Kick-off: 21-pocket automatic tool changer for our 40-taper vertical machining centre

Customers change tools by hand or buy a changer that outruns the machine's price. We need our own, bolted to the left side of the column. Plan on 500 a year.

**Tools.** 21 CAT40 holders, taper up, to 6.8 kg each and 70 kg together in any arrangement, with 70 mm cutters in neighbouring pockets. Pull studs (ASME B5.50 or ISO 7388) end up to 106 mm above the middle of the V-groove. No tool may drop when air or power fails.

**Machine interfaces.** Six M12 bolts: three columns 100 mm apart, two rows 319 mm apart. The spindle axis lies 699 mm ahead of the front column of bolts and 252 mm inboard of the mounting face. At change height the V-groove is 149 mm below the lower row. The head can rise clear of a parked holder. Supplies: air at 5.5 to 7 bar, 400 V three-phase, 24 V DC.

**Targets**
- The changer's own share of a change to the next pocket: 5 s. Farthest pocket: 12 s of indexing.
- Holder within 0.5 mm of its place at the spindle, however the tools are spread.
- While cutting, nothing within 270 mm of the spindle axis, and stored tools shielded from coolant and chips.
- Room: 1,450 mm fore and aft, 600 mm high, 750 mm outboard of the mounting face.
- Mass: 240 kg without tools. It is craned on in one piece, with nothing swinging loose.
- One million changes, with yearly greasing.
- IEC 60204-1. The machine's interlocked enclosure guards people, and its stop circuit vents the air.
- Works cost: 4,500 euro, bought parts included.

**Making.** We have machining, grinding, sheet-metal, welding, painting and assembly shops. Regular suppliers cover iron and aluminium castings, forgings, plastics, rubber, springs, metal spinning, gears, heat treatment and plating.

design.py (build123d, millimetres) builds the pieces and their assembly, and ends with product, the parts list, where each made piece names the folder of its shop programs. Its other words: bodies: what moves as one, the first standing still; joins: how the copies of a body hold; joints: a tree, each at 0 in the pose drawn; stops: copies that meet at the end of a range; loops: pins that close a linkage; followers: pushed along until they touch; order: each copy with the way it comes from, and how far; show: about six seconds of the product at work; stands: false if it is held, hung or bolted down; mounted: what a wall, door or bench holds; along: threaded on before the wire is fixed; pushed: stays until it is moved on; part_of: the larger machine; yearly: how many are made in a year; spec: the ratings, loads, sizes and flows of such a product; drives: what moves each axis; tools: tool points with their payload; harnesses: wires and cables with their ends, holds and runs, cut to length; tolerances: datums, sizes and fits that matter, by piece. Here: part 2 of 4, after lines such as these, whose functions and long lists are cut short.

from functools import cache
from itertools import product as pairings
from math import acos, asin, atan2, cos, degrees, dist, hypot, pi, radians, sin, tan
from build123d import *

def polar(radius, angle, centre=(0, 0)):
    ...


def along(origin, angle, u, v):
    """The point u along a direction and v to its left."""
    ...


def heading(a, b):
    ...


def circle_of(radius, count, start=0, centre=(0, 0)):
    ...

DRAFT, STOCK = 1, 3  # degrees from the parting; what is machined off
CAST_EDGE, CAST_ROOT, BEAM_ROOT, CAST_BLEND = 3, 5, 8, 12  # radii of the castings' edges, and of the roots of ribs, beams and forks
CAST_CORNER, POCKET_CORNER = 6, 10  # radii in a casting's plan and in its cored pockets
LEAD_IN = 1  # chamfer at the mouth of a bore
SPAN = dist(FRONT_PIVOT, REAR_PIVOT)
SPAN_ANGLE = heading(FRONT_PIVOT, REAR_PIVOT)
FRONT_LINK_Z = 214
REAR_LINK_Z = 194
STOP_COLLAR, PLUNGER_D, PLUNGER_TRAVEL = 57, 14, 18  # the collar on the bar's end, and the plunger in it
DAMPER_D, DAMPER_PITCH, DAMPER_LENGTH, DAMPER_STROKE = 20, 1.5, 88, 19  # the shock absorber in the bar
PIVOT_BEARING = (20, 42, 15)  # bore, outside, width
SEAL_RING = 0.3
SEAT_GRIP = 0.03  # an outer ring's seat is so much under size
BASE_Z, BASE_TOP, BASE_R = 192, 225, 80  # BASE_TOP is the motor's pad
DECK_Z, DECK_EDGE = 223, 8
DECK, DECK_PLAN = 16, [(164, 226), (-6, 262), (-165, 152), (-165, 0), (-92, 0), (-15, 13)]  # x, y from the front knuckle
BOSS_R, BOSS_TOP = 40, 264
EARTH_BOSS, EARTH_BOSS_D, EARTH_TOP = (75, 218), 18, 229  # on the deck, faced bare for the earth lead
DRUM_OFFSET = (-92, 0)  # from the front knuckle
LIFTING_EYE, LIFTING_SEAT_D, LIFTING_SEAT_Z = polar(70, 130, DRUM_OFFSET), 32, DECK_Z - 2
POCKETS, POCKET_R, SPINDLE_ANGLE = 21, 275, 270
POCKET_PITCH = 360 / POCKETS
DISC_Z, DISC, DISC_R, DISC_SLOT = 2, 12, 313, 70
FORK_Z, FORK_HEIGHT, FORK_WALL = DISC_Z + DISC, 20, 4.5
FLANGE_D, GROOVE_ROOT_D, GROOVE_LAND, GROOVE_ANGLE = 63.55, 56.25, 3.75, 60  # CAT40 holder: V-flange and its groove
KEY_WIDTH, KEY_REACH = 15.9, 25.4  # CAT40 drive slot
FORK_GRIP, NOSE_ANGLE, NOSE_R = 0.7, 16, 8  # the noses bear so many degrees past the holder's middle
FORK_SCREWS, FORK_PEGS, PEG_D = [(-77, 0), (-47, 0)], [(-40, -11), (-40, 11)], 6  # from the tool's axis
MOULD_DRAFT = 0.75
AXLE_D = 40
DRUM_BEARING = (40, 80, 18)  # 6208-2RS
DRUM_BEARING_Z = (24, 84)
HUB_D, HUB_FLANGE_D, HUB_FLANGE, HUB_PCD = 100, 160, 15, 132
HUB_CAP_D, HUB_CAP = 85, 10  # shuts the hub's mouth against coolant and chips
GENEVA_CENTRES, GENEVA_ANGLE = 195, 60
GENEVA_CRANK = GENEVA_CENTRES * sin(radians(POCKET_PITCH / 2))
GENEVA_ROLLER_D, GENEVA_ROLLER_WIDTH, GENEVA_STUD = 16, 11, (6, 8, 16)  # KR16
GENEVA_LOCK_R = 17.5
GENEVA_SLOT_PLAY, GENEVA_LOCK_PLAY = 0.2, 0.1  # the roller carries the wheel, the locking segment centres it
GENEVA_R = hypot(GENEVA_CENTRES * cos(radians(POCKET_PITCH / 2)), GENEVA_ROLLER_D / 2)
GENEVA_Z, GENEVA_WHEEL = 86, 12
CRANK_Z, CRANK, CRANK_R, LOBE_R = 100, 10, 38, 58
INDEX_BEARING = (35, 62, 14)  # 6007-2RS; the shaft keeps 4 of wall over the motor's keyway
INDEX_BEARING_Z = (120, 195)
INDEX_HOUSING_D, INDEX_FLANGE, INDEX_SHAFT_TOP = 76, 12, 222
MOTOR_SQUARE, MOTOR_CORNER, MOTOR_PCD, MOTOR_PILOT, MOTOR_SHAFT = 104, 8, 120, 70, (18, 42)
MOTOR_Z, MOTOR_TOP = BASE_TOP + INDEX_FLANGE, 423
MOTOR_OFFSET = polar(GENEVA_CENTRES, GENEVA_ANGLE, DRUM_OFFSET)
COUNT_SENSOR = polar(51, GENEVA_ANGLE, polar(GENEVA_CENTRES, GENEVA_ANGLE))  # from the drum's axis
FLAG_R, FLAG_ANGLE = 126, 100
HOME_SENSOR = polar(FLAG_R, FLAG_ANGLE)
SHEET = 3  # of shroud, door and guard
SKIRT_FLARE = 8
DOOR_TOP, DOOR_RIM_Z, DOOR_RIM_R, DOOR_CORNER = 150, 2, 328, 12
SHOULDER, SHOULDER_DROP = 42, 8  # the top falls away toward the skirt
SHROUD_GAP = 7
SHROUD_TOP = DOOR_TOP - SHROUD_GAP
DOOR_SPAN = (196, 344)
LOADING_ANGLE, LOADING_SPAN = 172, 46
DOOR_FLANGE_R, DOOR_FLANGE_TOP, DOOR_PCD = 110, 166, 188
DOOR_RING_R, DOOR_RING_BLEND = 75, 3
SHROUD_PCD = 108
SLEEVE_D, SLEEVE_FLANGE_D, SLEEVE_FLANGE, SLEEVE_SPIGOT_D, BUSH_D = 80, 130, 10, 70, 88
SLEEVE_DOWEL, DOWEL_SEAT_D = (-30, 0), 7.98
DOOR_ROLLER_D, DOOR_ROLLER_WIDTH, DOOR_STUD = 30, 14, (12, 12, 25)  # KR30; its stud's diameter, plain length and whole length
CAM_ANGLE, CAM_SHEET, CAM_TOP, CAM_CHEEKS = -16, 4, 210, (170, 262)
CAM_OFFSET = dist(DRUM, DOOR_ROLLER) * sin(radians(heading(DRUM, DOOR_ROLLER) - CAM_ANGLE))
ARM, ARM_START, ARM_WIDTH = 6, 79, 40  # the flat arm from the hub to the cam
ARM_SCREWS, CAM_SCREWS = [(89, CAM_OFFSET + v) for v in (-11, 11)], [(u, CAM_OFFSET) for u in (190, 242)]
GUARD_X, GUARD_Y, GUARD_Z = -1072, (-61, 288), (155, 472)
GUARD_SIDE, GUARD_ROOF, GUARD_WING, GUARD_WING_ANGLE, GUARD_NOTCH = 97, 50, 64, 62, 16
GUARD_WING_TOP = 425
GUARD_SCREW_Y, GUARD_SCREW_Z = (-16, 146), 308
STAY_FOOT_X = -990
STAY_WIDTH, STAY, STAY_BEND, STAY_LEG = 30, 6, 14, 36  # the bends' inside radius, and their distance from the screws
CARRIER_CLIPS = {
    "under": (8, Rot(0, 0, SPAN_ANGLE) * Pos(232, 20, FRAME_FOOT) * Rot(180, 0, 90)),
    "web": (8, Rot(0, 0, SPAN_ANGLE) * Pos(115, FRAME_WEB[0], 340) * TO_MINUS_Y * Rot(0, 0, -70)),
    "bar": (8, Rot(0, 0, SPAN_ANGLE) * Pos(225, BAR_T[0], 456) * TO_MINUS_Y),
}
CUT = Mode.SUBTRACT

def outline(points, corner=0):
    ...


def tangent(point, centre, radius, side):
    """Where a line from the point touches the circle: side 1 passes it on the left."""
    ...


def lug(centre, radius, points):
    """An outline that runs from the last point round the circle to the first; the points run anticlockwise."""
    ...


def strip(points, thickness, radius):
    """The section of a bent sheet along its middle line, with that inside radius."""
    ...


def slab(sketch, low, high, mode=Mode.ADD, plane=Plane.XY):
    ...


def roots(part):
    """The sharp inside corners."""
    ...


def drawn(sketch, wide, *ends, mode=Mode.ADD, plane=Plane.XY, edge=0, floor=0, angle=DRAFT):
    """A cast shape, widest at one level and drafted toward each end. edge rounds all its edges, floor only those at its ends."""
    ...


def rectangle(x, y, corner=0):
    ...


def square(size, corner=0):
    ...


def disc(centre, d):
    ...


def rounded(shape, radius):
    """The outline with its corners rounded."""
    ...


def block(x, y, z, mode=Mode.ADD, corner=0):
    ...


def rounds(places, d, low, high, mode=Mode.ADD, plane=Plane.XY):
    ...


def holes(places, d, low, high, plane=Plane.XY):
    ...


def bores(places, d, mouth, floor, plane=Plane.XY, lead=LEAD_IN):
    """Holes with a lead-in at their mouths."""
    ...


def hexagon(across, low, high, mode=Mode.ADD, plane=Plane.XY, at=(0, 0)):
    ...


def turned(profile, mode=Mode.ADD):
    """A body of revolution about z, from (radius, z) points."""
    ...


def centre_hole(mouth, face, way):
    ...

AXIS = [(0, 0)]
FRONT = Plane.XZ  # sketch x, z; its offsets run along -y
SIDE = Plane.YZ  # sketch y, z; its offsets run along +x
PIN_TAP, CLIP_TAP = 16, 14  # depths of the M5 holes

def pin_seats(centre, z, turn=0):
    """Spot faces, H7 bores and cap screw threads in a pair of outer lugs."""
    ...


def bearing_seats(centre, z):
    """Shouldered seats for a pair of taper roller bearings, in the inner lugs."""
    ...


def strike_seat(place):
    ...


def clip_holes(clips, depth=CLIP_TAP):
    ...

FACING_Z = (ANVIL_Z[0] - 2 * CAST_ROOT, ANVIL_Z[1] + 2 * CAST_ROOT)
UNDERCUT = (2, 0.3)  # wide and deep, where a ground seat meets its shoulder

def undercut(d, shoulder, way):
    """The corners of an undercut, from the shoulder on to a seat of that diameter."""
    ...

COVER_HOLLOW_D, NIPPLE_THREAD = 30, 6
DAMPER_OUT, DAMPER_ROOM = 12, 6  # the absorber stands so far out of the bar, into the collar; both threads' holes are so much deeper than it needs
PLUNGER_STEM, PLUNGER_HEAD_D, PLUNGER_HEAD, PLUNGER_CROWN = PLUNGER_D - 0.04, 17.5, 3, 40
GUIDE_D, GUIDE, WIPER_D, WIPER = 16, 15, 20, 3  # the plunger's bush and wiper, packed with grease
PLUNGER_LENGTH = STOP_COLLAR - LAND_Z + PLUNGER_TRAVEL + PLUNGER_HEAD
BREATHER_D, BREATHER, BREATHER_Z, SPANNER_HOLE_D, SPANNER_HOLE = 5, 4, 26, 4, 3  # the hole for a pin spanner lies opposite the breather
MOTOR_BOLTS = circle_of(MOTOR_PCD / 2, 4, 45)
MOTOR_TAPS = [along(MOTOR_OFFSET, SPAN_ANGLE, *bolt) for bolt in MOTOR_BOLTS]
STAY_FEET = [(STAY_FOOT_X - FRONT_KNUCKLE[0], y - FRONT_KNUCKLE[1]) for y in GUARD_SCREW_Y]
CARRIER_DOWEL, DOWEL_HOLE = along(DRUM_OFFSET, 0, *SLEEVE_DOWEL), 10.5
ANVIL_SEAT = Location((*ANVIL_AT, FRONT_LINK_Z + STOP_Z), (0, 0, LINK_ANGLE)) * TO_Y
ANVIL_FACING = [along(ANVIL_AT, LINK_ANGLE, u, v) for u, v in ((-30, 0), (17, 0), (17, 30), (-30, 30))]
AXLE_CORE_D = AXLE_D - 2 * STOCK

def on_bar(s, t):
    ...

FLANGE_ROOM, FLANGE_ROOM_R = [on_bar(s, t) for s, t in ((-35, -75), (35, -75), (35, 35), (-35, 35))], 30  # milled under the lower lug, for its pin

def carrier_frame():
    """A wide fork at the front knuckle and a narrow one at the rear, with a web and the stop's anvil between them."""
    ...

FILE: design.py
@cache
def carrier_casting():
    """About the front knuckle. Parted at the deck's upper edge; a core on each side forms the frame."""
    frame = carrier_frame()
    with BuildPart() as casting:
        # The round base under the drum's boss, and the deck behind it
        drawn(outline(DECK_PLAN, CAST_BLEND), DECK_Z, DECK_Z - DECK, floor=CAST_EDGE)
        drawn(disc(DRUM_OFFSET, 2 * BASE_R), DECK_Z, BASE_Z - STOCK)
        fillet(roots(casting.part), CAST_ROOT)
        fillet(casting.edges().group_by(Axis.Z)[-1], DECK_EDGE)
        drawn(disc(DRUM_OFFSET, 2 * BOSS_R + 1), DECK_Z, BOSS_TOP + STOCK)
        fillet(roots(casting.part), CAST_ROOT)
        add(frame)
        drawn(Pos(*MOTOR_OFFSET) * Rot(0, 0, SPAN_ANGLE) * square(MOTOR_SQUARE, MOTOR_CORNER), DECK_Z, BASE_TOP + STOCK)
        drawn(disc(EARTH_BOSS, EARTH_BOSS_D), DECK_Z, EARTH_TOP + STOCK)
        fillet(roots(casting.part), CAST_EDGE)
        drawn(disc(DRUM_OFFSET, AXLE_CORE_D), BOSS_TOP + STOCK, BASE_Z + 10, mode=CUT, floor=CAST_ROOT)
    return casting.part


def make_carrier():
    with BuildPart() as carrier:
        add(carrier_casting())
        holes([DRUM_OFFSET], 2 * BASE_R + 2, BASE_Z - 2 * STOCK, BASE_Z)
        holes([DRUM_OFFSET], 2 * BOSS_R + 2, BOSS_TOP, BOSS_TOP + 2 * STOCK)
        bores([DRUM_OFFSET], AXLE_D, BASE_Z, BOSS_TOP)
        holes([CARRIER_DOWEL], 8, BASE_Z, BASE_Z + DOWEL_HOLE)
        slab(outline(FLANGE_ROOM, FLANGE_ROOM_R), BASE_Z, FRONT_LINK_Z, CUT)
        pin_seats((0, 0), FRONT_LINK_Z, SPAN_ANGLE)
        bearing_seats(on_bar(SPAN, 0), REAR_LINK_Z)
        slab(outline(ANVIL_FACING), *FACING_Z, CUT)
        strike_seat(ANVIL_SEAT)
        slab(Pos(*MOTOR_OFFSET) * Rot(0, 0, SPAN_ANGLE) * square(MOTOR_SQUARE + 2), BASE_TOP, BASE_TOP + 2 * STOCK, CUT)
        bores([MOTOR_OFFSET], INDEX_HOUSING_D, BASE_TOP, BASE_Z)
        holes([*MOTOR_TAPS, *STAY_FEET], 8, BASE_Z, BASE_TOP)
        holes([EARTH_BOSS], EARTH_BOSS_D + 2, EARTH_TOP, EARTH_TOP + 2 * STOCK)
        holes([EARTH_BOSS], 5, EARTH_TOP - CLIP_TAP, EARTH_TOP)
        holes([LIFTING_EYE], LIFTING_SEAT_D, LIFTING_SEAT_Z, BASE_TOP)
        holes([LIFTING_EYE], 12, BASE_Z, LIFTING_SEAT_Z)
        clip_holes(CARRIER_CLIPS)
    return carrier.part


BEND = 2 * SHEET  # a square bend's outside radius
GUARD_RELIEF = SHEET  # the slit beside a bend; it leaves the top corner open
GUARD_SCREWS = [(y, GUARD_SCREW_Z) for y in GUARD_SCREW_Y]


def make_guard():
    """Folded sheet; its outer face is x = 0."""
    (near, far), (low, high), half = GUARD_Y, GUARD_Z, SHEET / 2
    plan = [(GUARD_SIDE, near + half), (half, near + half), (half, far), polar(GUARD_WING, GUARD_WING_ANGLE, (half, far))]
    edge, corner = far - GUARD_RELIEF, BEND + GUARD_RELIEF
    with BuildPart() as guard:
        slab(strip(plan, SHEET, SHEET), low, high)
        block((-1, corner), (near - 1, near + corner), (high - corner, high), CUT)
        block((-1, BEND), (near, far), (high - corner, high), CUT)
        block((-1, GUARD_WING), (edge, far + GUARD_WING), (GUARD_WING_TOP, high), CUT)
        for y in ((near - 1, near + BEND), (edge, far + GUARD_WING)):  # both flanges clear the door's hub
            block((-1, 2 * GUARD_SIDE), y, (low, low + GUARD_NOTCH), CUT)
        roof = strip([(half, high - 20), (half, high - half), (GUARD_ROOF, high - half)], SHEET, SHEET)
        slab(roof, -edge, -near - corner, plane=FRONT)
        block((corner, GUARD_ROOF), (near + SHEET + 0.5, near + corner), (high - SHEET, high))
        holes(GUARD_SCREWS, 9, -1, SHEET + 1, SIDE)
    return guard.part


STAY_WALL = GUARD_X + SHEET + STAY / 2 - STAY_FOOT_X
STAY_PATH = [  # x, z of its middle line
    (STAY_WIDTH / 2, DECK_Z + STAY / 2), (-STAY_LEG, DECK_Z + STAY / 2), (STAY_WALL, GUARD_SCREW_Z - STAY_LEG), (STAY_WALL, GUARD_SCREW_Z + STAY_WIDTH)]


def make_guard_stay():
    """Bent strip from the carrier's base to the guard, about the screw of its foot; the round heel clears the drum's boss."""
    with BuildPart() as stay:
        slab(strip(STAY_PATH, STAY, STAY_BEND), -STAY_WIDTH / 2, STAY_WIDTH / 2, plane=FRONT)
        block((0, STAY_WIDTH), (-STAY_WIDTH, STAY_WIDTH), (DECK_Z, DECK_Z + STAY), CUT)
        rounds(AXIS, STAY_WIDTH, DECK_Z, DECK_Z + STAY)
        holes(AXIS, 9, DECK_Z, DECK_Z + STAY)
        holes([(0, GUARD_SCREW_Z)], 9, STAY_WALL - STAY, STAY_WALL + STAY, SIDE)
    return stay.part


MOTOR_COVER_X, MOTOR_COVER_Y, MOTOR_COVER_LIP, COVER_SHEET = (-54, 66), (-57, 59), 14, 2
MOTOR_COVER_SCREWS = [(22, 9), (22, -30)]


def make_motor_cover():
    """A folded roof over the motor's terminal housing, about the motor's axis."""
    (near, far), top = MOTOR_COVER_Y, MOTOR_TOP + COVER_SHEET / 2
    with BuildPart() as cover:
        section = [(near, top - MOTOR_COVER_LIP), (near, top), (far, top), (far, top - MOTOR_COVER_LIP)]
        slab(strip(section, COVER_SHEET, COVER_SHEET), *MOTOR_COVER_X, plane=SIDE)
        holes(MOTOR_COVER_SCREWS, 5.5, MOTOR_TOP, MOTOR_TOP + COVER_SHEET)
    return cover.part


# ---------------------------------------------------------------- Shroud and door
def bowl_line(top, rim_z, rim_r):
    """The corners of a spun bowl's middle line, from its axis to its rim."""
    half, slope = SHEET / 2, tan(radians(SKIRT_FLARE))
    eaves = top - half - SHOULDER_DROP
    skirt = rim_r - half - (eaves - rim_z) * slope
    return [(0, top - half), (skirt - SHOULDER, top - half), (skirt, eaves), (rim_r - half, rim_z + half * slope)]


def bowl(top, rim_z, rim_r, corner):
    revolve(Plane.XZ * strip(bowl_line(top, rim_z, rim_r), SHEET, corner - SHEET), Axis.Z)


def notch(angle, radius, left, right):
    """A way out for the spindle nose round the pocket at that angle: its centre, its radius, and the corners where it is cut radially."""
    skirt, beyond = DOOR_RIM_R - 28, DOOR_RIM_R + 60
    return polar(POCKET_R, angle), radius, [polar(skirt, left), polar(beyond, left), polar(beyond, right), polar(skirt, right)]


SHROUD_BOWL, DOOR_BOWL = (SHROUD_TOP, 0, DOOR_RIM_R - SHROUD_GAP, DOOR_CORNER - 2), (DOOR_TOP, DOOR_RIM_Z, DOOR_RIM_R, DOOR_CORNER)
SHROUD_NOTCHES = [notch(SPINDLE_ANGLE, 72, 256, 291), notch(LOADING_ANGLE, 72, LOADING_ANGLE - LOADING_SPAN / 2, LOADING_ANGLE + LOADING_SPAN / 2)]
DOOR_NOTCH, NOTCH_CORNER = notch(SPINDLE_ANGLE, 78, 252, 296), 15
SHROUD_SCREWS, DOOR_SCREWS = circle_of(SHROUD_PCD / 2, 6), circle_of(DOOR_PCD / 2, 6, -12)
SHROUD_HOLES = [  # places and diameter
    (AXIS, SLEEVE_SPIGOT_D + 0.5), (SHROUD_SCREWS, 6.6), ([polar(GENEVA_CENTRES, GENEVA_ANGLE)], INDEX_HOUSING_D + 1), ([COUNT_SENSOR, HOME_SENSOR], 12.5)]  # sensors M12
DOOR_HOLE_D, DOOR_ROOT = 160, 12.5


def make_shroud():
    with BuildPart() as shroud:
        bowl(*SHROUD_BOWL)
        for opening in SHROUD_NOTCHES:
            slab(rounded(lug(*opening), NOTCH_CORNER), -1, DOOR_TOP, CUT)
        for places, d in SHROUD_HOLES:
            holes(places, d, SHROUD_TOP - SHEET, SHROUD_TOP)
    return shroud.part


DOOR_WASTE = [(0, 0), *[polar(DOOR_RIM_R + 80, DOOR_SPAN[1] + k * (360 + DOOR_SPAN[0] - DOOR_SPAN[1]) / 4) for k in range(5)]]


def make_door():
    """A sector of a second bowl, on a full ring; the front link turns it over both openings on the way home."""
    with BuildPart() as door:
        bowl(*DOOR_BOWL)
        with BuildSketch(mode=Mode.PRIVATE) as waste:
            add(outline(DOOR_WASTE))
            Circle(DOOR_FLANGE_R, mode=CUT)
            fillet(waste.vertices().filter_by(lambda corner: corner.Y < 0 and hypot(corner.X, corner.Y) < DOOR_FLANGE_R + 1), DOOR_ROOT)
        for opening in (waste.sketch, rounded(lug(*DOOR_NOTCH), NOTCH_CORNER)):
            slab(opening, -1, DOOR_TOP + 1, CUT)
        holes(AXIS, DOOR_HOLE_D, DOOR_TOP - SHEET, DOOR_TOP)
        holes(DOOR_SCREWS, 5.5, DOOR_TOP - SHEET, DOOR_TOP)
    return door.part


SLEEVE_Z = SHROUD_TOP - SHEET - 1
DOOR_PLAY, BUSH_GRIP = 0.24, 0.08  # on the diameter; pressing the bush in takes its grip off the play
BUSH_Z, BUSH_FLANGE, BUSH_FLANGE_D = SHROUD_TOP + SLEEVE_FLANGE, 3, 98
DOWEL_DEPTH = 10  # half of the pin
ARM_TAPS = [along((0, 0), CAM_ANGLE, *screw) for screw in ARM_SCREWS]


def make_shroud_sleeve():
    """Clamped under the carrier by the axle."""
    bore, journal, spigot, flange = AXLE_D / 2 + 0.025, (SLEEVE_D - DOOR_PLAY) / 2, SLEEVE_SPIGOT_D / 2, SLEEVE_FLANGE_D / 2
    with BuildPart() as sleeve:
        turned([(bore + LEAD_IN, SLEEVE_Z), (spigot - LEAD_IN, SLEEVE_Z), (spigot, SLEEVE_Z + LEAD_IN), (spigot, SHROUD_TOP), (flange, SHROUD_TOP), (flange, BUSH_Z - 0.5),
                (flange - 0.5, BUSH_Z), (journal, BUSH_Z), (journal, BASE_Z - 2), (journal - 1, BASE_Z), (bore, BASE_Z), (bore, SLEEVE_Z + LEAD_IN)])
        holes(SHROUD_SCREWS, 6, SHROUD_TOP, BUSH_Z)
        holes([SLEEVE_DOWEL], DOWEL_SEAT_D, BASE_Z - DOWEL_DEPTH, BASE_Z)
    return sleeve.part


def make_door_bush():
    """Pressed into the hub from below."""
    bore, seat, flange, top = SLEEVE_D / 2, (BUSH_D + BUSH_GRIP) / 2, BUSH_FLANGE_D / 2, BASE_Z - 0.5
    with BuildPart() as bush:
        turned([(bore + LEAD_IN, BUSH_Z), (flange, BUSH_Z), (flange, BUSH_Z + BUSH_FLANGE), (seat, BUSH_Z + BUSH_FLANGE), (seat, top - 1), (seat - 0.5, top),
                (bore, top), (bore, BUSH_Z + LEAD_IN)])
    return bush.part


def make_door_hub():
    recess, bore, floor, top = SLEEVE_FLANGE_D / 2 + 3, BUSH_D / 2, BUSH_Z + BUSH_FLANGE, BASE_Z - 1
    with BuildPart() as hub:
        turned([(recess, DOOR_TOP), (DOOR_FLANGE_R, DOOR_TOP), (DOOR_FLANGE_R, DOOR_FLANGE_TOP - 1), (DOOR_FLANGE_R - 1, DOOR_FLANGE_TOP), (DOOR_RING_R, DOOR_FLANGE_TOP),
                (DOOR_RING_R, top), (bore, top), (bore, floor + LEAD_IN), (bore + LEAD_IN, floor), (recess, floor)])
        fillet(hub.edges().filter_by(GeomType.CIRCLE).filter_by(lambda edge: round(edge.radius) == DOOR_RING_R), DOOR_RING_BLEND)
        holes(DOOR_SCREWS, 5, DOOR_TOP, DOOR_FLANGE_TOP)
        holes(ARM_TAPS, 6, DOOR_TOP, DOOR_FLANGE_TOP)
    return hub.part


ARM_TOP, CAM_PLAY = DOOR_FLANGE_TOP + ARM, 0.8  # the roller's play between the cheeks
CAM_HALF, CAM_FLOOR = (DOOR_ROLLER_D + CAM_PLAY + CAM_SHEET) / 2, ARM_TOP + CAM_SHEET / 2
CAM_PATH = [(CAM_OFFSET - CAM_HALF, CAM_TOP), (CAM_OFFSET - CAM_HALF, CAM_FLOOR), (CAM_OFFSET + CAM_HALF, CAM_FLOOR), (CAM_OFFSET + CAM_HALF, CAM_TOP)]


def arm_plan():
    with BuildSketch(mode=Mode.PRIVATE) as plan:
        add(rectangle((ARM_START, CAM_CHEEKS[1]), (CAM_OFFSET - ARM_WIDTH / 2, CAM_OFFSET + ARM_WIDTH / 2), 4))
        with Locations(ARM_SCREWS):
            Circle(6.6 / 2, mode=CUT)
    return plan.sketch


def make_door_arm():
    """A flat arm on the door's hub, along x."""
    with BuildPart() as arm:
        slab(arm_plan(), DOOR_FLANGE_TOP, ARM_TOP)
        holes(CAM_SCREWS, 6, DOOR_FLANGE_TOP, ARM_TOP)
    return arm.part


def make_door_cam():
    """A channel on the arm's end; the front link's roller runs between its cheeks."""
    with BuildPart() as cam:
        slab(strip(CAM_PATH, CAM_SHEET, CAM_SHEET), *CAM_CHEEKS, plane=SIDE)
        holes(CAM_SCREWS, 6.6, ARM_TOP, ARM_TOP + CAM_SHEET)
    return cam.part


# ---------------------------------------------------------------- Drum
AXLE_BOLT, AXLE_BOLT_HOLE, AXLE_BOLT_SINK = 16, 17.5, 36  # countersink for ISO 10642
AXLE_WASHER_D, AXLE_WASHER, WASHER_SPIGOT = 66, 6, 5
DRUM_NUT_Z = DRUM_BEARING_Z[0] - 9
HUB_BOLTS, HUB_DOWEL = circle_of(HUB_PCD / 2, 6), polar(HUB_PCD / 2, 30)
POCKET_ANGLES = [SPINDLE_ANGLE + k * POCKET_PITCH for k in range(POCKETS)]
NUT_PITCH, NUT_RELIEF = 1.5, (3, 1.15)  # of the locknuts' threads; the relief's width and depth, DIN 76
AXLE_END, AXLE_TOP, AXLE_SHOULDER = DRUM_NUT_Z - 3, BOSS_TOP - WASHER_SPIGOT - 2, DRUM_BEARING_Z[1] + DRUM_BEARING[2]
AXLE_SHANK, AXLE_NECK_D, AXLE_COLLAR_D, AXLE_COLLAR, AXLE_TAP, AXLE_CENTRE = AXLE_D - 0.02, 50, 58, 10, 38, 8


def nut_thread(d, face, end):
    """The corners of a shaft from its bearing seat, over a relief at the locknut's face, to its threaded end."""
    way, (wide, deep) = (1 if end > face else -1), NUT_RELIEF
    near, far = face - way * wide / 2, face + way * wide / 2
    return [(d / 2, near), (d / 2 - deep, near), (d / 2 - deep, far), (d / 2, far), (d / 2, end - way * deep), (d / 2 - deep, end)]


def make_axle():
    """Hung in the carrier's boss."""
    seat, neck, collar, shank = DRUM_BEARING[0], AXLE_NECK_D / 2, AXLE_COLLAR_D / 2, AXLE_SHANK / 2
    with BuildPart() as axle:
        turned([(0, AXLE_TOP), (shank - 1.5, AXLE_TOP), (shank, AXLE_TOP - 1.5), *undercut(AXLE_SHANK, SLEEVE_Z, 1)[::-1], (collar, SLEEVE_Z), (collar, SLEEVE_Z - AXLE_COLLAR),
                (neck, SLEEVE_Z - AXLE_COLLAR - collar + neck), (neck, AXLE_SHOULDER), *undercut(seat, AXLE_SHOULDER, -1), *nut_thread(seat, DRUM_BEARING_Z[0], AXLE_END), (0, AXLE_END)])
        holes(AXIS, AXLE_BOLT, AXLE_TOP - AXLE_TAP, AXLE_TOP)
        centre_hole(AXLE_BOLT + 2, AXLE_TOP, -1)
        centre_hole(AXLE_CENTRE, AXLE_END, 1)
    return axle.part


def make_axle_washer():
    """Bears on the boss at z = 0, centred in its bore."""
    rim, spigot, hole, sink = AXLE_WASHER_D / 2, AXLE_D / 2 - 0.2, AXLE_BOLT_HOLE / 2, AXLE_BOLT_SINK / 2
    with BuildPart() as washer:
        turned([(hole, -WASHER_SPIGOT), (spigot - LEAD_IN, -WASHER_SPIGOT), (spigot, LEAD_IN - WASHER_SPIGOT), (spigot, 0), (rim, 0), (rim, AXLE_WASHER - 1), (rim - 1, AXLE_WASHER),
                (sink, AXLE_WASHER), (hole, AXLE_WASHER - sink + hole)])
    return washer.part


def make_spacer(bore, outside, length):
    with BuildPart() as spacer:
        rounds(AXIS, outside, 0, length)
        holes(AXIS, bore + 1, 0, length)
    return spacer.part


def make_drum_spacer():
    return make_spacer(DRUM_BEARING[0], AXLE_NECK_D, DRUM_BEARING_Z[1] - DRUM_BEARING_Z[0] - DRUM_BEARING[2])


HUB_FOOT, HUB_TOP, HUB_LAND_D = DISC_Z + 2, AXLE_SHOULDER, 72
HUB_SEAT_D, HUB_SPIGOT_D = DRUM_BEARING[1] - SEAT_GRIP, HUB_D - 0.05
HUB_WAIST = (FORK_Z + HUB_FLANGE, GENEVA_Z - HUB_FLANGE)


@cache
def hub_casting():
    """Parted under its upper flange; one core forms the bore and a split ring the waist."""
    with BuildPart() as casting:
        rounds(AXIS, HUB_D, *HUB_WAIST)
        for inner, face, end, way in ((HUB_WAIST[0], FORK_Z, HUB_FOOT, -1), (HUB_WAIST[1], GENEVA_Z, HUB_TOP, 1)):
            drawn(disc((0, 0), HUB_FLANGE_D + 2 * STOCK), inner, face + way * STOCK)
            drawn(disc((0, 0), HUB_D + 2 * STOCK), face + way * STOCK, end + way * STOCK)
        fillet([edge for edge in roots(casting.part) if FORK_Z < edge.center().Z < GENEVA_Z], CAST_ROOT)
        fillet(roots(casting.part), CAST_EDGE)
        holes(AXIS, HUB_LAND_D - 2 * STOCK, HUB_FOOT - STOCK, HUB_TOP + STOCK)
    return casting.part


def make_drum_hub():
    """Runs on two sealed bearings, with a cap in its mouth, the tool disc under it and the Geneva wheel on top.."""
    seat, land, spigot, flange, mouth = HUB_SEAT_D / 2, HUB_LAND_D / 2, HUB_SPIGOT_D / 2, HUB_FLANGE_D / 2, HUB_CAP_D / 2
    lower, upper = DRUM_BEARING_Z[0] + DRUM_BEARING[2], DRUM_BEARING_Z[1]
    with BuildPart() as hub:
        add(hub_casting())
        turned([(mouth + LEAD_IN, HUB_FOOT), (spigot - 1, HUB_FOOT), (spigot, HUB_FOOT + 1), (spigot, FORK_Z), (flange - 0.5, FORK_Z), (flange, FORK_Z + 0.5), (flange, GENEVA_Z - 0.5), (flange - 0.5, GENEVA_Z),
                (spigot, GENEVA_Z), (spigot, HUB_TOP - 1), (spigot - 1, HUB_TOP), (seat + LEAD_IN, HUB_TOP), (seat, HUB_TOP - LEAD_IN), (seat, upper), (land, upper), (land, lower), (seat, lower),
                (seat, DRUM_BEARING_Z[0]), (seat + 1, DRUM_BEARING_Z[0] - 2), (seat + 1, HUB_FOOT + HUB_CAP), (mouth, HUB_FOOT + HUB_CAP), (mouth, HUB_FOOT + LEAD_IN)], Mode.INTERSECT)
        for face, way in ((FORK_Z, 1), (GENEVA_Z, -1)):
            holes(HUB_BOLTS, 8, *sorted((face, face + way * HUB_FLANGE)))
            holes([HUB_DOWEL], DOWEL_SEAT_D, *sorted((face, face + way * DOWEL_DEPTH)))
    return hub.part


DISC_SCREW_SEAT = (15, 6)  # the counterbores' diameter and depth


def on_pockets(places):
    return [along((0, 0), angle, POCKET_R + u, v) for angle in POCKET_ANGLES for u, v in places]


def disc_star():
    """21 spokes; a fork lies over each gap, and the closed middle keeps splash off the Geneva drive."""
    with BuildSketch(mode=Mode.PRIVATE) as star:
        Circle(DISC_R)
        with PolarLocations(DISC_R, POCKETS, SPINDLE_ANGLE):
            SlotCenterToCenter(2 * (DISC_R - POCKET_R), DISC_SLOT, mode=CUT)
        fillet(star.vertices().filter_by(lambda corner: hypot(corner.X, corner.Y) > DISC_R - 1), 6)
    return star.sketch


def make_tool_disc():
    """Its upper face is the seat of the hub and of every fork, and is faced in one cut."""
    with BuildPart() as plate:
        slab(disc_star(), DISC_Z, FORK_Z)
        holes(AXIS, HUB_D, DISC_Z, FORK_Z)
        holes(HUB_BOLTS, 9, DISC_Z, FORK_Z)
        holes(HUB_BOLTS, DISC_SCREW_SEAT[0], DISC_Z, DISC_Z + DISC_SCREW_SEAT[1])
        holes([HUB_DOWEL], 8, DISC_Z, FORK_Z)
        holes(on_pockets(FORK_SCREWS), 6, DISC_Z, FORK_Z)
        holes(on_pockets(FORK_PEGS), PEG_D, DISC_Z, FORK_Z)
    return plate.part


FORK_BACK, FORK_HALF, FORK_SEAT_R = -88, 27.5, FLANGE_D / 2 + 0.9
ARM_ROOT, ARM_ROOT_R, NECK_HALF, NECK_R = (-58.5, 26.3), 3.5, 10.5, 8  # the gap between arm and saddle ends in two radii
SADDLE_HORN = (-21, 26.2)  # the spring's legs rest on the horns while the fork is empty, so that the arms take no set
CROSS_WALL, BACK_RIB = (-66, -62), 10.5  # x; y of a rib on each side of the rear screw
ARM_END, FORK_LEAD = 65, (13, 22)  # the angle at which an arm leaves the flange; its lead-in's length and angle
RIB_PLAY, RIB_FLANK, SEAT_ANGLES = 0.3, 1.2, (140, 156)  # noses and seats bear on the groove's flanks, clear of its root
RIB_R, RIB_LAND = GROOVE_ROOT_D / 2 + RIB_PLAY, GROOVE_LAND + 2 * RIB_PLAY * tan(radians(GROOVE_ANGLE / 2))
KEY_CHEEK, KEY_LEAD = 4.5, (2.5, 35)  # the lead-in's width and angle: it turns a holder that comes up to 5 degrees off
FORK_PARTING, FORK_SIDE, FORK_FLOOR, PEG_LENGTH = FORK_HEIGHT / 2, 2.2, 3, 5
FORK_TIP, FORK_BLEND, FORK_CORNER, FORK_EDGE = 3.5, 1.5, 1, 0.6  # an arm thins to FORK_TIP behind its nose
DOG_ROOM = (22, FORK_PARTING + 1)  # width and floor of the notch for the CAT40 spindle's drive key, which ends 2.1 above it
LIMITER_BORE, LIMITER_D, LIMITER_HEAD_D, LIMITER_HEAD = 6.6, 10, 14, 1.5  # steel sleeves take the screws' 8 N m past the plastic
ARM_INSIDE = [ARM_ROOT, tangent(ARM_ROOT, (0, 0), FORK_SEAT_R, 1)]
ARM_OUTSIDE = [(FORK_BACK, FORK_HALF), tangent((FORK_BACK, FORK_HALF), (0, 0), FORK_SEAT_R + FORK_WALL, 1)]
SLIT_FLOOR = polar(ARM_ROOT_R, 180, along(ARM_ROOT, heading(*ARM_INSIDE), 0, -ARM_ROOT_R))
SLIT_END, SLIT_MOUTH = (SLIT_FLOOR[0] + NECK_R, NECK_HALF + NECK_R), tangent(SADDLE_HORN, (0, 0), FORK_SEAT_R, -1)
SADDLE_SIDE = [tangent(SADDLE_HORN, SLIT_END, NECK_R, 1), SADDLE_HORN]
NOSE = along(polar(RIB_R + NOSE_R, 90 - NOSE_ANGLE), 0, 0, -FORK_GRIP)  # its centre, with the fork empty
NOSE_RIM, NOSE_ROOT, NOSE_START, NOSE_SWEEP = 3, 0.7, 20, 170  # it is a rim round a thinner web
# The spring lies on the disc: a bow round the front screw, two legs beside the saddle, and two fingers that pass under the arms and turn up behind the noses
SPRING_WIRE, SPRING_BOW_R, SPRING_BEND_R, SPRING_END, SPRING_CHAMFER = 5, 14.5, 10, 7, 1
SPRING_LEG, SPRING_FINGER = (45, 26), (15, 9)  # length and angle
SPRING_SET = 2  # unfitted, the bow is bent so many degrees further
SPRING_ROOM, SPRING_PAD = SPRING_WIRE + 0.1, (14, 3)  # the height under the fork's neck and arms; length and height of the web that a finger bears on
SADDLE_HEEL_R, SADDLE_SOLE = 11, [(FLANGE_D, 26), (-32, 26)]  # the saddle stands on the disc within that radius of the front screw, and within those corners
SPRING_BACK = FORK_SCREWS[1][0] - SPRING_BOW_R - SPRING_WIRE / 2


def beside(line, x, left):
    """The point at that x, so far to the left of a line."""
    angle = radians(heading(*line))
    return (x, line[0][1] + (x - line[0][0]) * tan(angle) + left / cos(angle))


def mirrored(points):
    return [(x, -y) for x, y in points[::-1]]


def spring_line():
    """One half of the wire's middle line, from the crown of its bow."""
    (leg, leg_angle), (finger, finger_angle) = SPRING_LEG, SPRING_FINGER
    with BuildLine(mode=Mode.PRIVATE) as line:
        bow = JernArc(polar(SPRING_BOW_R, 180, FORK_SCREWS[1]), (0, 1), SPRING_BOW_R, leg_angle - 90)
        side = PolarLine(bow @ 1, leg, leg_angle)
        elbow = JernArc(side @ 1, side % 1, SPRING_BOW_R, finger_angle - leg_angle)
        reach = PolarLine(elbow @ 1, finger, finger_angle)
        rise = TangentArc(reach @ 1, reach @ 1 + (reach % 1 + (0, 0, 1)) * SPRING_BEND_R, tangent=reach % 1)
        Line(rise @ 1, rise @ 1 + (0, 0, SPRING_END))
    return Wire(line.edges()).translate((0, 0, SPRING_WIRE / 2))


def make_fork_spring():
    """Spring wire that presses both noses into the holder's groove, whatever the plastic has relaxed.."""
    path = spring_line()
    with BuildPart() as spring:
        sweep(Plane(path @ 0, z_dir=path % 0) * disc((0, 0), SPRING_WIRE), path)
        chamfer(spring.edges().sort_by(Axis.Z)[-1], SPRING_CHAMFER)
        mirror(about=Plane.XZ)
    return spring.part


def fork_plan():
    """Back, saddle, two arms with their lead-ins, and the two cheeks that make the key."""
    crest, knee = polar(FORK_SEAT_R, ARM_END), polar(FORK_SEAT_R + FORK_TIP, ARM_END)
    tip, neck = polar(*FORK_LEAD, crest), polar(NECK_R, 180, SLIT_END)
    with BuildSketch(mode=Mode.PRIVATE) as plan:
        with BuildLine():
            Polyline((FORK_BACK, 0), *ARM_OUTSIDE)
            TangentArc(ARM_OUTSIDE[1], knee, tangent=polar(1, heading(*ARM_OUTSIDE)))
            Polyline(knee, polar(FORK_TIP, 90 + FORK_LEAD[1], tip), tip, crest)
            RadiusArc(crest, ARM_INSIDE[1], -FORK_SEAT_R)
            Line(*ARM_INSIDE)
            TangentArc(ARM_ROOT, SLIT_FLOOR, tangent=polar(-1, heading(*ARM_INSIDE)))
            Line(SLIT_FLOOR, neck)
            TangentArc(neck, SADDLE_SIDE[0], tangent=(0, -1))
            Polyline(*SADDLE_SIDE, SLIT_MOUTH)
            RadiusArc(SLIT_MOUTH, (-FORK_SEAT_R, 0), -FORK_SEAT_R)
            mirror(about=Plane.XZ)
        make_face()
    (lead, angle), outer, inner = KEY_LEAD, KEY_WIDTH / 2, KEY_WIDTH / 2 - KEY_CHEEK
    cheek = [(-FORK_SEAT_R, inner), (-KEY_REACH, inner), (-KEY_REACH, outer - lead), (-KEY_REACH - lead / tan(radians(angle)), outer), (-FORK_SEAT_R, outer)]
    return rounded([plan.sketch, outline(cheek), outline(mirrored(cheek))], FORK_CORNER)


def fork_hollows(wall):
    """The plans of the saddle's hollow and of the one behind it, so far inside the fork's faces; a cross wall ties the arms' roots."""
    more = FORK_SIDE - wall
    saddle = [beside(SADDLE_SIDE, -KEY_REACH, -wall), along(SADDLE_SIDE[0], heading(*SADDLE_SIDE), 0, -wall), (CROSS_WALL[1] - more, SLIT_END[1])]
    walls = [disc((0, 0), 2 * (FORK_SEAT_R + wall)), *[disc(end, 2 * (NECK_R + wall)) for end in (SLIT_END, *mirrored([SLIT_END]))]]
    back = [beside(ARM_OUTSIDE, x, -wall) for x in (CROSS_WALL[0] + more, FORK_BACK + wall)]
    ribs = [rectangle((FORK_BACK, 0), (y - wall / 2, y + wall / 2)) for y in (BACK_RIB, -BACK_RIB)]
    return [outline([*saddle, *mirrored(saddle)]) - walls, outline([*back, *mirrored(back)]) - ribs]


def spring_room():
    """All of the fork's underside ahead of its back, but for the saddle."""
    return rectangle((SPRING_BACK, FLANGE_D), (-FLANGE_D, FLANGE_D)) - lug(FORK_SCREWS[1], SADDLE_HEEL_R, [*mirrored(SADDLE_SOLE), *SADDLE_SOLE])

def v_rib(centre, crest, foot, start, turn):
    """The upper half of a rib that fits the V groove, so many degrees about a centre; crest and foot are radii."""
    way, land = 1 if foot > crest else -1, RIB_LAND / 2
    top = land + RIB_FLANK * tan(radians(GROOVE_ANGLE / 2))
    section = outline([(foot, 0), (crest, 0), (crest + way * land * tan(radians(MOULD_DRAFT)), land), (crest + way * RIB_FLANK, top), (foot, top)])
    revolve(Plane((*centre, FORK_PARTING), polar(1, start), polar(1, start - 90)) * section, Axis((*centre, 0), (0, 0, 1)), turn)


def make_tool_fork():
    """About the tool's axis, open toward +x. The noses of two sprung arms press a CAT40 flange on the saddle's two seats, and a key lies in the drive slot."""
    (room, sill), (pad, pad_height), cored = DOG_ROOM, SPRING_PAD, {"mode": CUT, "angle": MOULD_DRAFT}
    x, y, _ = spring_line().intersect(Plane.XY.offset(FORK_PARTING - pad_height / 2)).vertex()
    seat = [*[polar(FLANGE_D, angle) for angle in SEAT_ANGLES], *[polar(RIB_R / 2, angle) for angle in SEAT_ANGLES[::-1]]]
    web = [(x - pad / 2, y - SPRING_WIRE / 2), *circle_of(NOSE_R - NOSE_RIM / 2, 6, 180 - NOSE_START, NOSE)[:4], (x + pad / 2, y - SPRING_WIRE / 2)]
    with BuildPart() as fork:
        v_rib((0, 0), RIB_R, FORK_SEAT_R + FORK_SIDE / 2, 90, 180)
        drawn([outline(seat), outline(mirrored(seat))], FORK_PARTING, FORK_HEIGHT, mode=Mode.INTERSECT, angle=MOULD_DRAFT)
        for side, start in ((1, -NOSE_START - NOSE_SWEEP), (-1, NOSE_START)):
            v_rib((NOSE[0], side * NOSE[1]), NOSE_R, NOSE_R - NOSE_RIM, start, NOSE_SWEEP)
        drawn(fork_plan(), FORK_PARTING, FORK_HEIGHT, floor=FORK_EDGE, angle=MOULD_DRAFT)
        fillet([edge for edge in roots(fork.part) if edge.center().X > 0], NOSE_ROOT)
        drawn([outline(web), outline(mirrored(web))], FORK_PARTING, FORK_PARTING + pad_height / 2, angle=MOULD_DRAFT)
        mirror(about=Plane.XY.offset(FORK_PARTING))
        # Back and saddle are cored out from above, round the screws' seats; arms and neck stand clear over the spring; two hollow pegs set the fork on the disc
        drawn(rounded(fork_hollows(FORK_SIDE), FORK_CORNER), FORK_HEIGHT, FORK_FLOOR, floor=FORK_EDGE, **cored)
        drawn(spring_room(), 0, SPRING_ROOM, floor=FORK_EDGE, **cored)
        drawn(rectangle((-FLANGE_D / 2 - 10, 0), (-room / 2, room / 2)), FORK_HEIGHT, sill, floor=FORK_BLEND, **cored)
        drawn([disc(screw, LIMITER_D) for screw in FORK_SCREWS], FORK_FLOOR, 0, **cored)
        drawn([disc(peg, PEG_D) for peg in FORK_PEGS], 0, -PEG_LENGTH, floor=FORK_EDGE, angle=MOULD_DRAFT)
        drawn([disc(peg, 2.8) for peg in FORK_PEGS], FORK_FLOOR, -2, floor=FORK_EDGE, **cored)
    return fork.part


# ---------------------------------------------------------------- Geneva drive
GENEVA_TOP, GENEVA_WINDOWS = GENEVA_Z + GENEVA_WHEEL, (112, 7, 52)  # circle, count and diameter
SLOT_WIDTH, SLOT_FLOOR, ARC_R = GENEVA_ROLLER_D + GENEVA_SLOT_PLAY, GENEVA_CENTRES - GENEVA_CRANK - 0.5, GENEVA_LOCK_R + GENEVA_LOCK_PLAY
SLOT_MOUTH_R = 1.5  # leads the roller in while the lock still has its play


def geneva_star(stock=0):
    """21 slots and 21 locking arcs; at rest an arc faces the driver."""
    circle, count, window = GENEVA_WINDOWS
    with BuildSketch(mode=Mode.PRIVATE) as star:
        Circle(GENEVA_R)
        with PolarLocations(GENEVA_CENTRES, POCKETS, GENEVA_ANGLE + POCKET_PITCH / 2):
            SlotCenterToCenter(2 * (GENEVA_CENTRES - SLOT_FLOOR), SLOT_WIDTH - 2 * stock, mode=CUT)
        add(rounded(star.sketch, SLOT_MOUTH_R), mode=Mode.REPLACE)
        with PolarLocations(GENEVA_CENTRES, POCKETS, GENEVA_ANGLE):
            Circle(ARC_R - stock, mode=CUT)
        Circle(HUB_D / 2 - stock, mode=CUT)
        with PolarLocations(circle, count, FLAG_ANGLE + 180 / count):
            Circle(window / 2, mode=CUT)
    return star.sketch


def make_geneva_wheel():
    with BuildPart() as wheel:
        slab(geneva_star(), GENEVA_Z, GENEVA_TOP)
        holes(HUB_BOLTS, 9, GENEVA_Z, GENEVA_TOP)
        holes([HUB_DOWEL, HOME_SENSOR], 8, GENEVA_Z, GENEVA_TOP)
    return wheel.part


FLAG_HEXAGON, FLAG_HEIGHT, FLAG_STUD, FLAG_RELIEF = 13, CRANK_Z + CRANK - GENEVA_TOP, 10, (2, 1)


def make_pocket_flag():
    """A hexagon stud on the Geneva wheel that passes under the pocket-one sensor.."""
    wide, deep = FLAG_RELIEF
    with BuildPart() as flag:
        hexagon(FLAG_HEXAGON, 0, FLAG_HEIGHT)
        turned([(0, 0), (4 - deep, 0), (4 - deep, -wide), (4, -wide), (4, deep - FLAG_STUD), (4 - deep, -FLAG_STUD), (0, -FLAG_STUD)])
    return flag.part


KEY_SIZE, KEY_ANGLE, KEYWAY = (6, 20), 30, 2.8  # DIN 6885, for the 18 shaft
KEY_CHAMFER, KEYWAY_CORNER, CRANK_ROOT = 0.4, 0.5, 1
KEY_Z = MOTOR_Z - MOTOR_SHAFT[1] + 4
INDEX_NUT_Z = INDEX_BEARING_Z[1] + INDEX_BEARING[2]
CRANK_TOP, INDEX_SHOULDER_D = CRANK_Z + CRANK, 41
LOBE_SPAN = 120  # degrees, in the middle of a dwell of 197: the sensor is on only while the drum is locked, and the driver runs on 34 to 60
WHEEL_ROOM_R, HORN_R = GENEVA_R + 1.5, 2  # the segment is cut away for the wheel, and its horns are rounded
MOTOR_BORE_FLOOR, DRIVER_CENTRE = MOTOR_Z - MOTOR_SHAFT[1] - 8, MOTOR_SHAFT[0] + 1
SHOULDER_COVE = (INDEX_BEARING[0] / 2 - UNDERCUT[1] + UNDERCUT[0] / 2, INDEX_BEARING_Z[0] + UNDERCUT[0] / 2)  # radius and z of the round undercut's centre
THREAD_COVE = (INDEX_BEARING[0] / 2 - NUT_RELIEF[1] + NUT_RELIEF[0] / 2, INDEX_NUT_Z)  # likewise of the thread's relief
RUN_OUT_Z, RUN_OUT_D = KEY_Z - 6, 8  # a cross hole under the upper bearing, for the keyway's chips


def crank_plan():
    sector = outline([(0, 0), *[polar(2 * LOBE_R, side * LOBE_SPAN / 2) for side in (-1, 0, 1)]])
    return rounded([disc((0, 0), 2 * CRANK_R), disc((0, 0), 2 * LOBE_R) & sector], CAST_CORNER)


@cache
def driver_casting():
    """Parted along its axis and through the lobe; the crank's rim stays as cast."""
    shaft, low, high, dome = max(INDEX_BEARING[0] / 2, GENEVA_LOCK_R) + STOCK, CRANK_Z - STOCK - 1, CRANK_TOP + STOCK + 1, 1.5
    collar, shoulder = INDEX_SHOULDER_D / 2 + STOCK, INDEX_BEARING_Z[0] + 1
    with BuildPart() as casting:
        slab(crank_plan(), low, high)
        drawn(rectangle((-LOBE_R - 2, LOBE_R + 2), (low, high)), 0, -LOBE_R - 1, LOBE_R + 1, plane=FRONT, mode=Mode.INTERSECT, angle=1.5 * DRAFT)
        rod = [(0, GENEVA_Z - STOCK), (shaft, GENEVA_Z - STOCK + dome), (shaft, CRANK_Z), (collar, CRANK_Z), (collar, shoulder), (shaft, shoulder + 2 * STOCK),
               (shaft, INDEX_SHAFT_TOP + STOCK - dome), (0, INDEX_SHAFT_TOP + STOCK)]
        revolve(SIDE * outline(rod), Axis.Z)
        fillet(roots(casting.part), CAST_EDGE)
    return casting.part


def locking_segment():
    with BuildSketch(mode=Mode.PRIVATE) as segment:
        Circle(GENEVA_LOCK_R)
        add(disc((GENEVA_CENTRES, 0), 2 * WHEEL_ROOM_R), mode=CUT)
        fillet(segment.vertices().filter_by(lambda corner: abs(corner.Y) > 1), HORN_R)
    return segment.sketch


def make_geneva_driver():
    """Shaft, crank with the count lobe, and locking segment."""
    seat, lead, depth = INDEX_BEARING[0] / 2, NUT_RELIEF[1], MOTOR_SHAFT[0] / 2 + KEYWAY
    with BuildPart() as driver:
        slab(crank_plan(), CRANK_Z, CRANK_TOP)
        slab(locking_segment(), GENEVA_Z, CRANK_Z)
        rounds(AXIS, INDEX_SHOULDER_D, CRANK_TOP, INDEX_BEARING_Z[0])
        fillet(roots(driver.part), CRANK_ROOT)
        with BuildSketch(Plane.XZ):
            add(outline([(0, INDEX_BEARING_Z[0]), (SHOULDER_COVE[0], INDEX_BEARING_Z[0]), SHOULDER_COVE, (seat, SHOULDER_COVE[1]),
                         (seat, INDEX_SHAFT_TOP - lead), (seat - lead, INDEX_SHAFT_TOP), (0, INDEX_SHAFT_TOP)]))
            add([disc(SHOULDER_COVE, UNDERCUT[0]), disc(THREAD_COVE, NUT_RELIEF[0])], mode=CUT)
        revolve(axis=Axis.Z)
        holes([(GENEVA_CRANK, 0)], GENEVA_STUD[0], CRANK_Z, CRANK_TOP)
        holes(AXIS, MOTOR_SHAFT[0], MOTOR_BORE_FLOOR, INDEX_SHAFT_TOP)  # keyed hub 18
        centre_hole(DRIVER_CENTRE, INDEX_SHAFT_TOP, -1)
        slab(Rot(0, 0, KEY_ANGLE) * rectangle((0, depth), (-KEY_SIZE[0] / 2, KEY_SIZE[0] / 2), KEYWAY_CORNER), RUN_OUT_Z, INDEX_SHAFT_TOP, CUT)
        holes([(0, RUN_OUT_Z)], RUN_OUT_D, 0, 2 * seat, SIDE.rotated((0, 0, KEY_ANGLE)))
    return driver.part


HOUSING_SEAT_D, HOUSING_LAND_D, HOUSING_BARREL_D, PILOT_DEPTH = INDEX_BEARING[1] - SEAT_GRIP / 2, 56, INDEX_HOUSING_D - 0.04, 4


@cache
def housing_casting():
    """Parted at the top of its flange, round one core."""
    top, foot = MOTOR_Z + STOCK, INDEX_BEARING_Z[0] - STOCK
    with BuildPart() as casting:
        drawn(square(MOTOR_SQUARE + 0.4, MOTOR_CORNER), top, BASE_TOP - STOCK)
        drawn(disc((0, 0), INDEX_HOUSING_D + 3 * STOCK), BASE_TOP - STOCK, foot)
        fillet(roots(casting.part), CAST_EDGE)
        holes(AXIS, HOUSING_LAND_D - 2 * STOCK, foot, top)
    return casting.part


def make_index_housing():
    """Flanged cartridge for the driver's two sealed bearings."""
    seat, land, barrel, pilot = HOUSING_SEAT_D / 2, HOUSING_LAND_D / 2, HOUSING_BARREL_D / 2, MOTOR_PILOT / 2
    foot, lower, upper = INDEX_BEARING_Z[0], INDEX_BEARING_Z[0] + INDEX_BEARING[2], INDEX_BEARING_Z[1]
    with BuildPart() as housing:
        add(housing_casting())
        turned([(seat + LEAD_IN, foot), (barrel - 1, foot), (barrel, foot + 1), (barrel, BASE_TOP), (MOTOR_SQUARE, BASE_TOP), (MOTOR_SQUARE, MOTOR_Z), (pilot + 0.5, MOTOR_Z), (pilot, MOTOR_Z - 0.5),
                (pilot, MOTOR_Z - PILOT_DEPTH), (seat + 1, MOTOR_Z - PILOT_DEPTH), (seat + 1, INDEX_NUT_Z + 2), (seat, INDEX_NUT_Z), (seat, upper), (land, upper), (land, lower), (seat, lower),
                (seat, foot + LEAD_IN)], Mode.INTERSECT)
        holes(MOTOR_BOLTS, 9, BASE_TOP, MOTOR_Z)
    return housing.part


def make_index_spacer():
    return make_spacer(INDEX_BEARING[0], INDEX_SHOULDER_D, INDEX_BEARING_Z[1] - INDEX_BEARING_Z[0] - INDEX_BEARING[2])


# ---------------------------------------------------------------- Standard parts
COUNTERSUNK_HEAD = 2.1  # diameters


def make_screw(kind, d, length):
    """ISO 4762 socket cap or ISO 7380 button screw, whose head bears on z = 0, or ISO 10642 countersunk screw, whose head ends there."""
    with BuildPart() as screw:
        turned([(0, 0), (d / 2, 0), (d / 2, 0.6 - length), (d / 2 - 0.6, -length), (0, -length)])
        if kind == "ISO10642":
            turned([(0, 0), (COUNTERSUNK_HEAD * d / 2, 0), (0, -COUNTERSUNK_HEAD * d / 2)])
            hexagon(0.625 * d, -0.3 * d, 0, CUT)
        elif kind == "ISO7380":
            r, high, key = {5: (4.75, 2.75, 3), 6: (5.25, 3.3, 4)}[d]
            turned([(0, 0), (r, 0), (r, 0.15 * high), (0.9 * r, 0.4 * high), (0.45 * r, high), (0, high)])
            hexagon(key, 0.4 * high, high, CUT)
        else:
            r, key = {3: (2.75, 2.5), 4: (3.5, 3), 5: (4.25, 4), 6: (5, 5), 8: (6.5, 6)}[d]
            turned([(0, 0), (r, 0), (r, 0.9 * d), (0.9 * r, d), (0, d)])
            hexagon(key, 0.45 * d, d, CUT)
    return screw.part


def make_nut(d, across, high, collar=0):
    """The collar holds a locking nut's nylon ring."""
    with BuildPart() as nut:
        hexagon(across, 0, high)
        rounds(AXIS, across - 1, 0, high + collar)
        holes(AXIS, d, 0, high + collar)
    return nut.part


def make_ring(bore, outside, high):
    with BuildPart() as ring:
        rounds(AXIS, outside, 0, high)
        holes(AXIS, bore, 0, high)
    return ring.part


def make_locknut(d, outside, high):
    with BuildPart() as nut:
        add(make_ring(d, outside, high))
        with PolarLocations(outside / 2, 4):
            Box(4, 5, 2 * high, mode=CUT)
    return nut.part


def make_dowel(d, length):
    with BuildPart() as dowel:
        turned([(0, 0), (0.4 * d, 0), (d / 2, 0.1 * d), (d / 2, length - 0.1 * d), (0.4 * d, length), (0, length)])
    return dowel.part


def make_set_screw(d, length):
    with BuildPart() as screw:
        turned([(0, 0), (d / 2, 0), (d / 2, 0.6 - length), (d / 2 - 0.6, -length), (0, -length)])
        hexagon(d / 2, -0.4 * d, 0, CUT)
    return screw.part


def make_bearing_rings(bore, outside, width):
    """Inner and outer ring of a rolling bearing."""
    parting = bore + 0.32 * (outside - bore)
    return make_ring(bore, parting, width), make_ring(parting + 0.2, outside, width)


def make_taper_rings():
    """Cone and cup of a 32004; the cone's back is z = 0, and the bearing lies below it."""
    bore, outside, width = PIVOT_BEARING
    with BuildPart() as cone:
        turned([(bore / 2, 0), (18.5, 0), (18.5, -2.9), (16.9, -2.9), (16.9, 0.5 - width), (bore / 2, 0.5 - width)])
    with BuildPart() as cup:
        turned([(17, -3), (outside / 2, -3), (outside / 2, -width), (17, -width)])
    return cone.part, cup.part


def make_seal_ring():
    """Sheet-steel sealing ring for a 32004: clamped on the cone's back, its lip runs on the cup."""
    with BuildPart() as ring:
        turned([(PIVOT_BEARING[0] / 2, SEAL_RING), (19.5, SEAL_RING), (19.5, -2.95), (19.5 - SEAL_RING, -2.95), (19.5 - SEAL_RING, 0), (PIVOT_BEARING[0] / 2, 0)])
    return ring.part


def make_grease_nipple():
    """Funnel nipple DIN 3405; its hexagon bears on z = 0."""
    with BuildPart() as nipple:
        rounds(AXIS, NIPPLE_THREAD, -5, 0)
        hexagon(7, 0, 3)
        turned([(0, 1), (1, 1), (2.5, 3), (0, 3)], CUT)
        holes(AXIS, 2, -5, 1)
    return nipple.part


def make_e_clip(groove, thickness, outside):
    """DIN 6799, open toward +x."""
    with BuildPart() as clip:
        add(make_ring(groove, outside, thickness))
        block((0, groove + 1), (-0.42 * groove, 0.42 * groove), (0, thickness), CUT)
    return clip.part


def make_cam_roller(d, width, stud):
    """Stud-type track roller; its shoulder bears on z = 0 and the stud points to -z."""
    shank, _, length = stud
    with BuildPart() as roller:
        rounds(AXIS, shank, -length, 0)
        rounds(AXIS, 0.76 * d, 0, width + 1)
        rounds(AXIS, d, 0.6, 0.6 + width)
        hexagon(shank / 2, width - 3, width + 1, CUT)
    return roller.part


DAMPER_ROD_D, DAMPER_PISTON = 6, (12, -36, -30)  # the piston's diameter and ends, with the plunger pushed in
DAMPER_TIP, DAMPER_SPARE = STOP_COLLAR - PLUNGER_LENGTH - DAMPER_OUT, (DAMPER_STROKE - PLUNGER_TRAVEL) / 2


def make_damper_case():
    """Shock absorber, threaded all along; its rod comes out at z = 0."""
    d, low, high = DAMPER_PISTON
    with BuildPart() as case:
        rounds(AXIS, DAMPER_D, -DAMPER_LENGTH, 0)
        holes(AXIS, d + 0.1, low - DAMPER_SPARE, high + PLUNGER_TRAVEL + DAMPER_SPARE)
        holes(AXIS, DAMPER_ROD_D + 0.1, high, 0)
    return case.part


def make_damper_rod():
    with BuildPart() as rod:
        rounds(AXIS, *DAMPER_PISTON)
        rounds(AXIS, DAMPER_ROD_D, DAMPER_PISTON[1], DAMPER_TIP)
    return rod.part


def make_wiper():
    """Cased rod wiper; its back is z = 0."""
    rod, case = PLUNGER_STEM / 2, WIPER_D / 2
    with BuildPart() as wiper:
        turned([(rod + 0.5, 0), (case, 0), (case, WIPER), (rod, WIPER), (rod, WIPER - 1)])
    return wiper.part


def make_breather():
    """Slotted plug of sintered bronze; its outer face is z = 0."""
    with BuildPart() as plug:
        rounds(AXIS, BREATHER_D, -BREATHER, 0)
        block((-0.4, 0.4), (-BREATHER_D, BREATHER_D), (-1, 0), CUT)
    return plug.part


def make_limiter():
    """Headed compression limiter, as long under its head as the fork's floor is thick; it stands on z = 0."""
    with BuildPart() as limiter:
        rounds(AXIS, LIMITER_D, 0, FORK_FLOOR)
        rounds(AXIS, LIMITER_HEAD_D, FORK_FLOOR, FORK_FLOOR + LIMITER_HEAD)
        holes(AXIS, LIMITER_BORE, 0, FORK_FLOOR + LIMITER_HEAD)
    return limiter.part
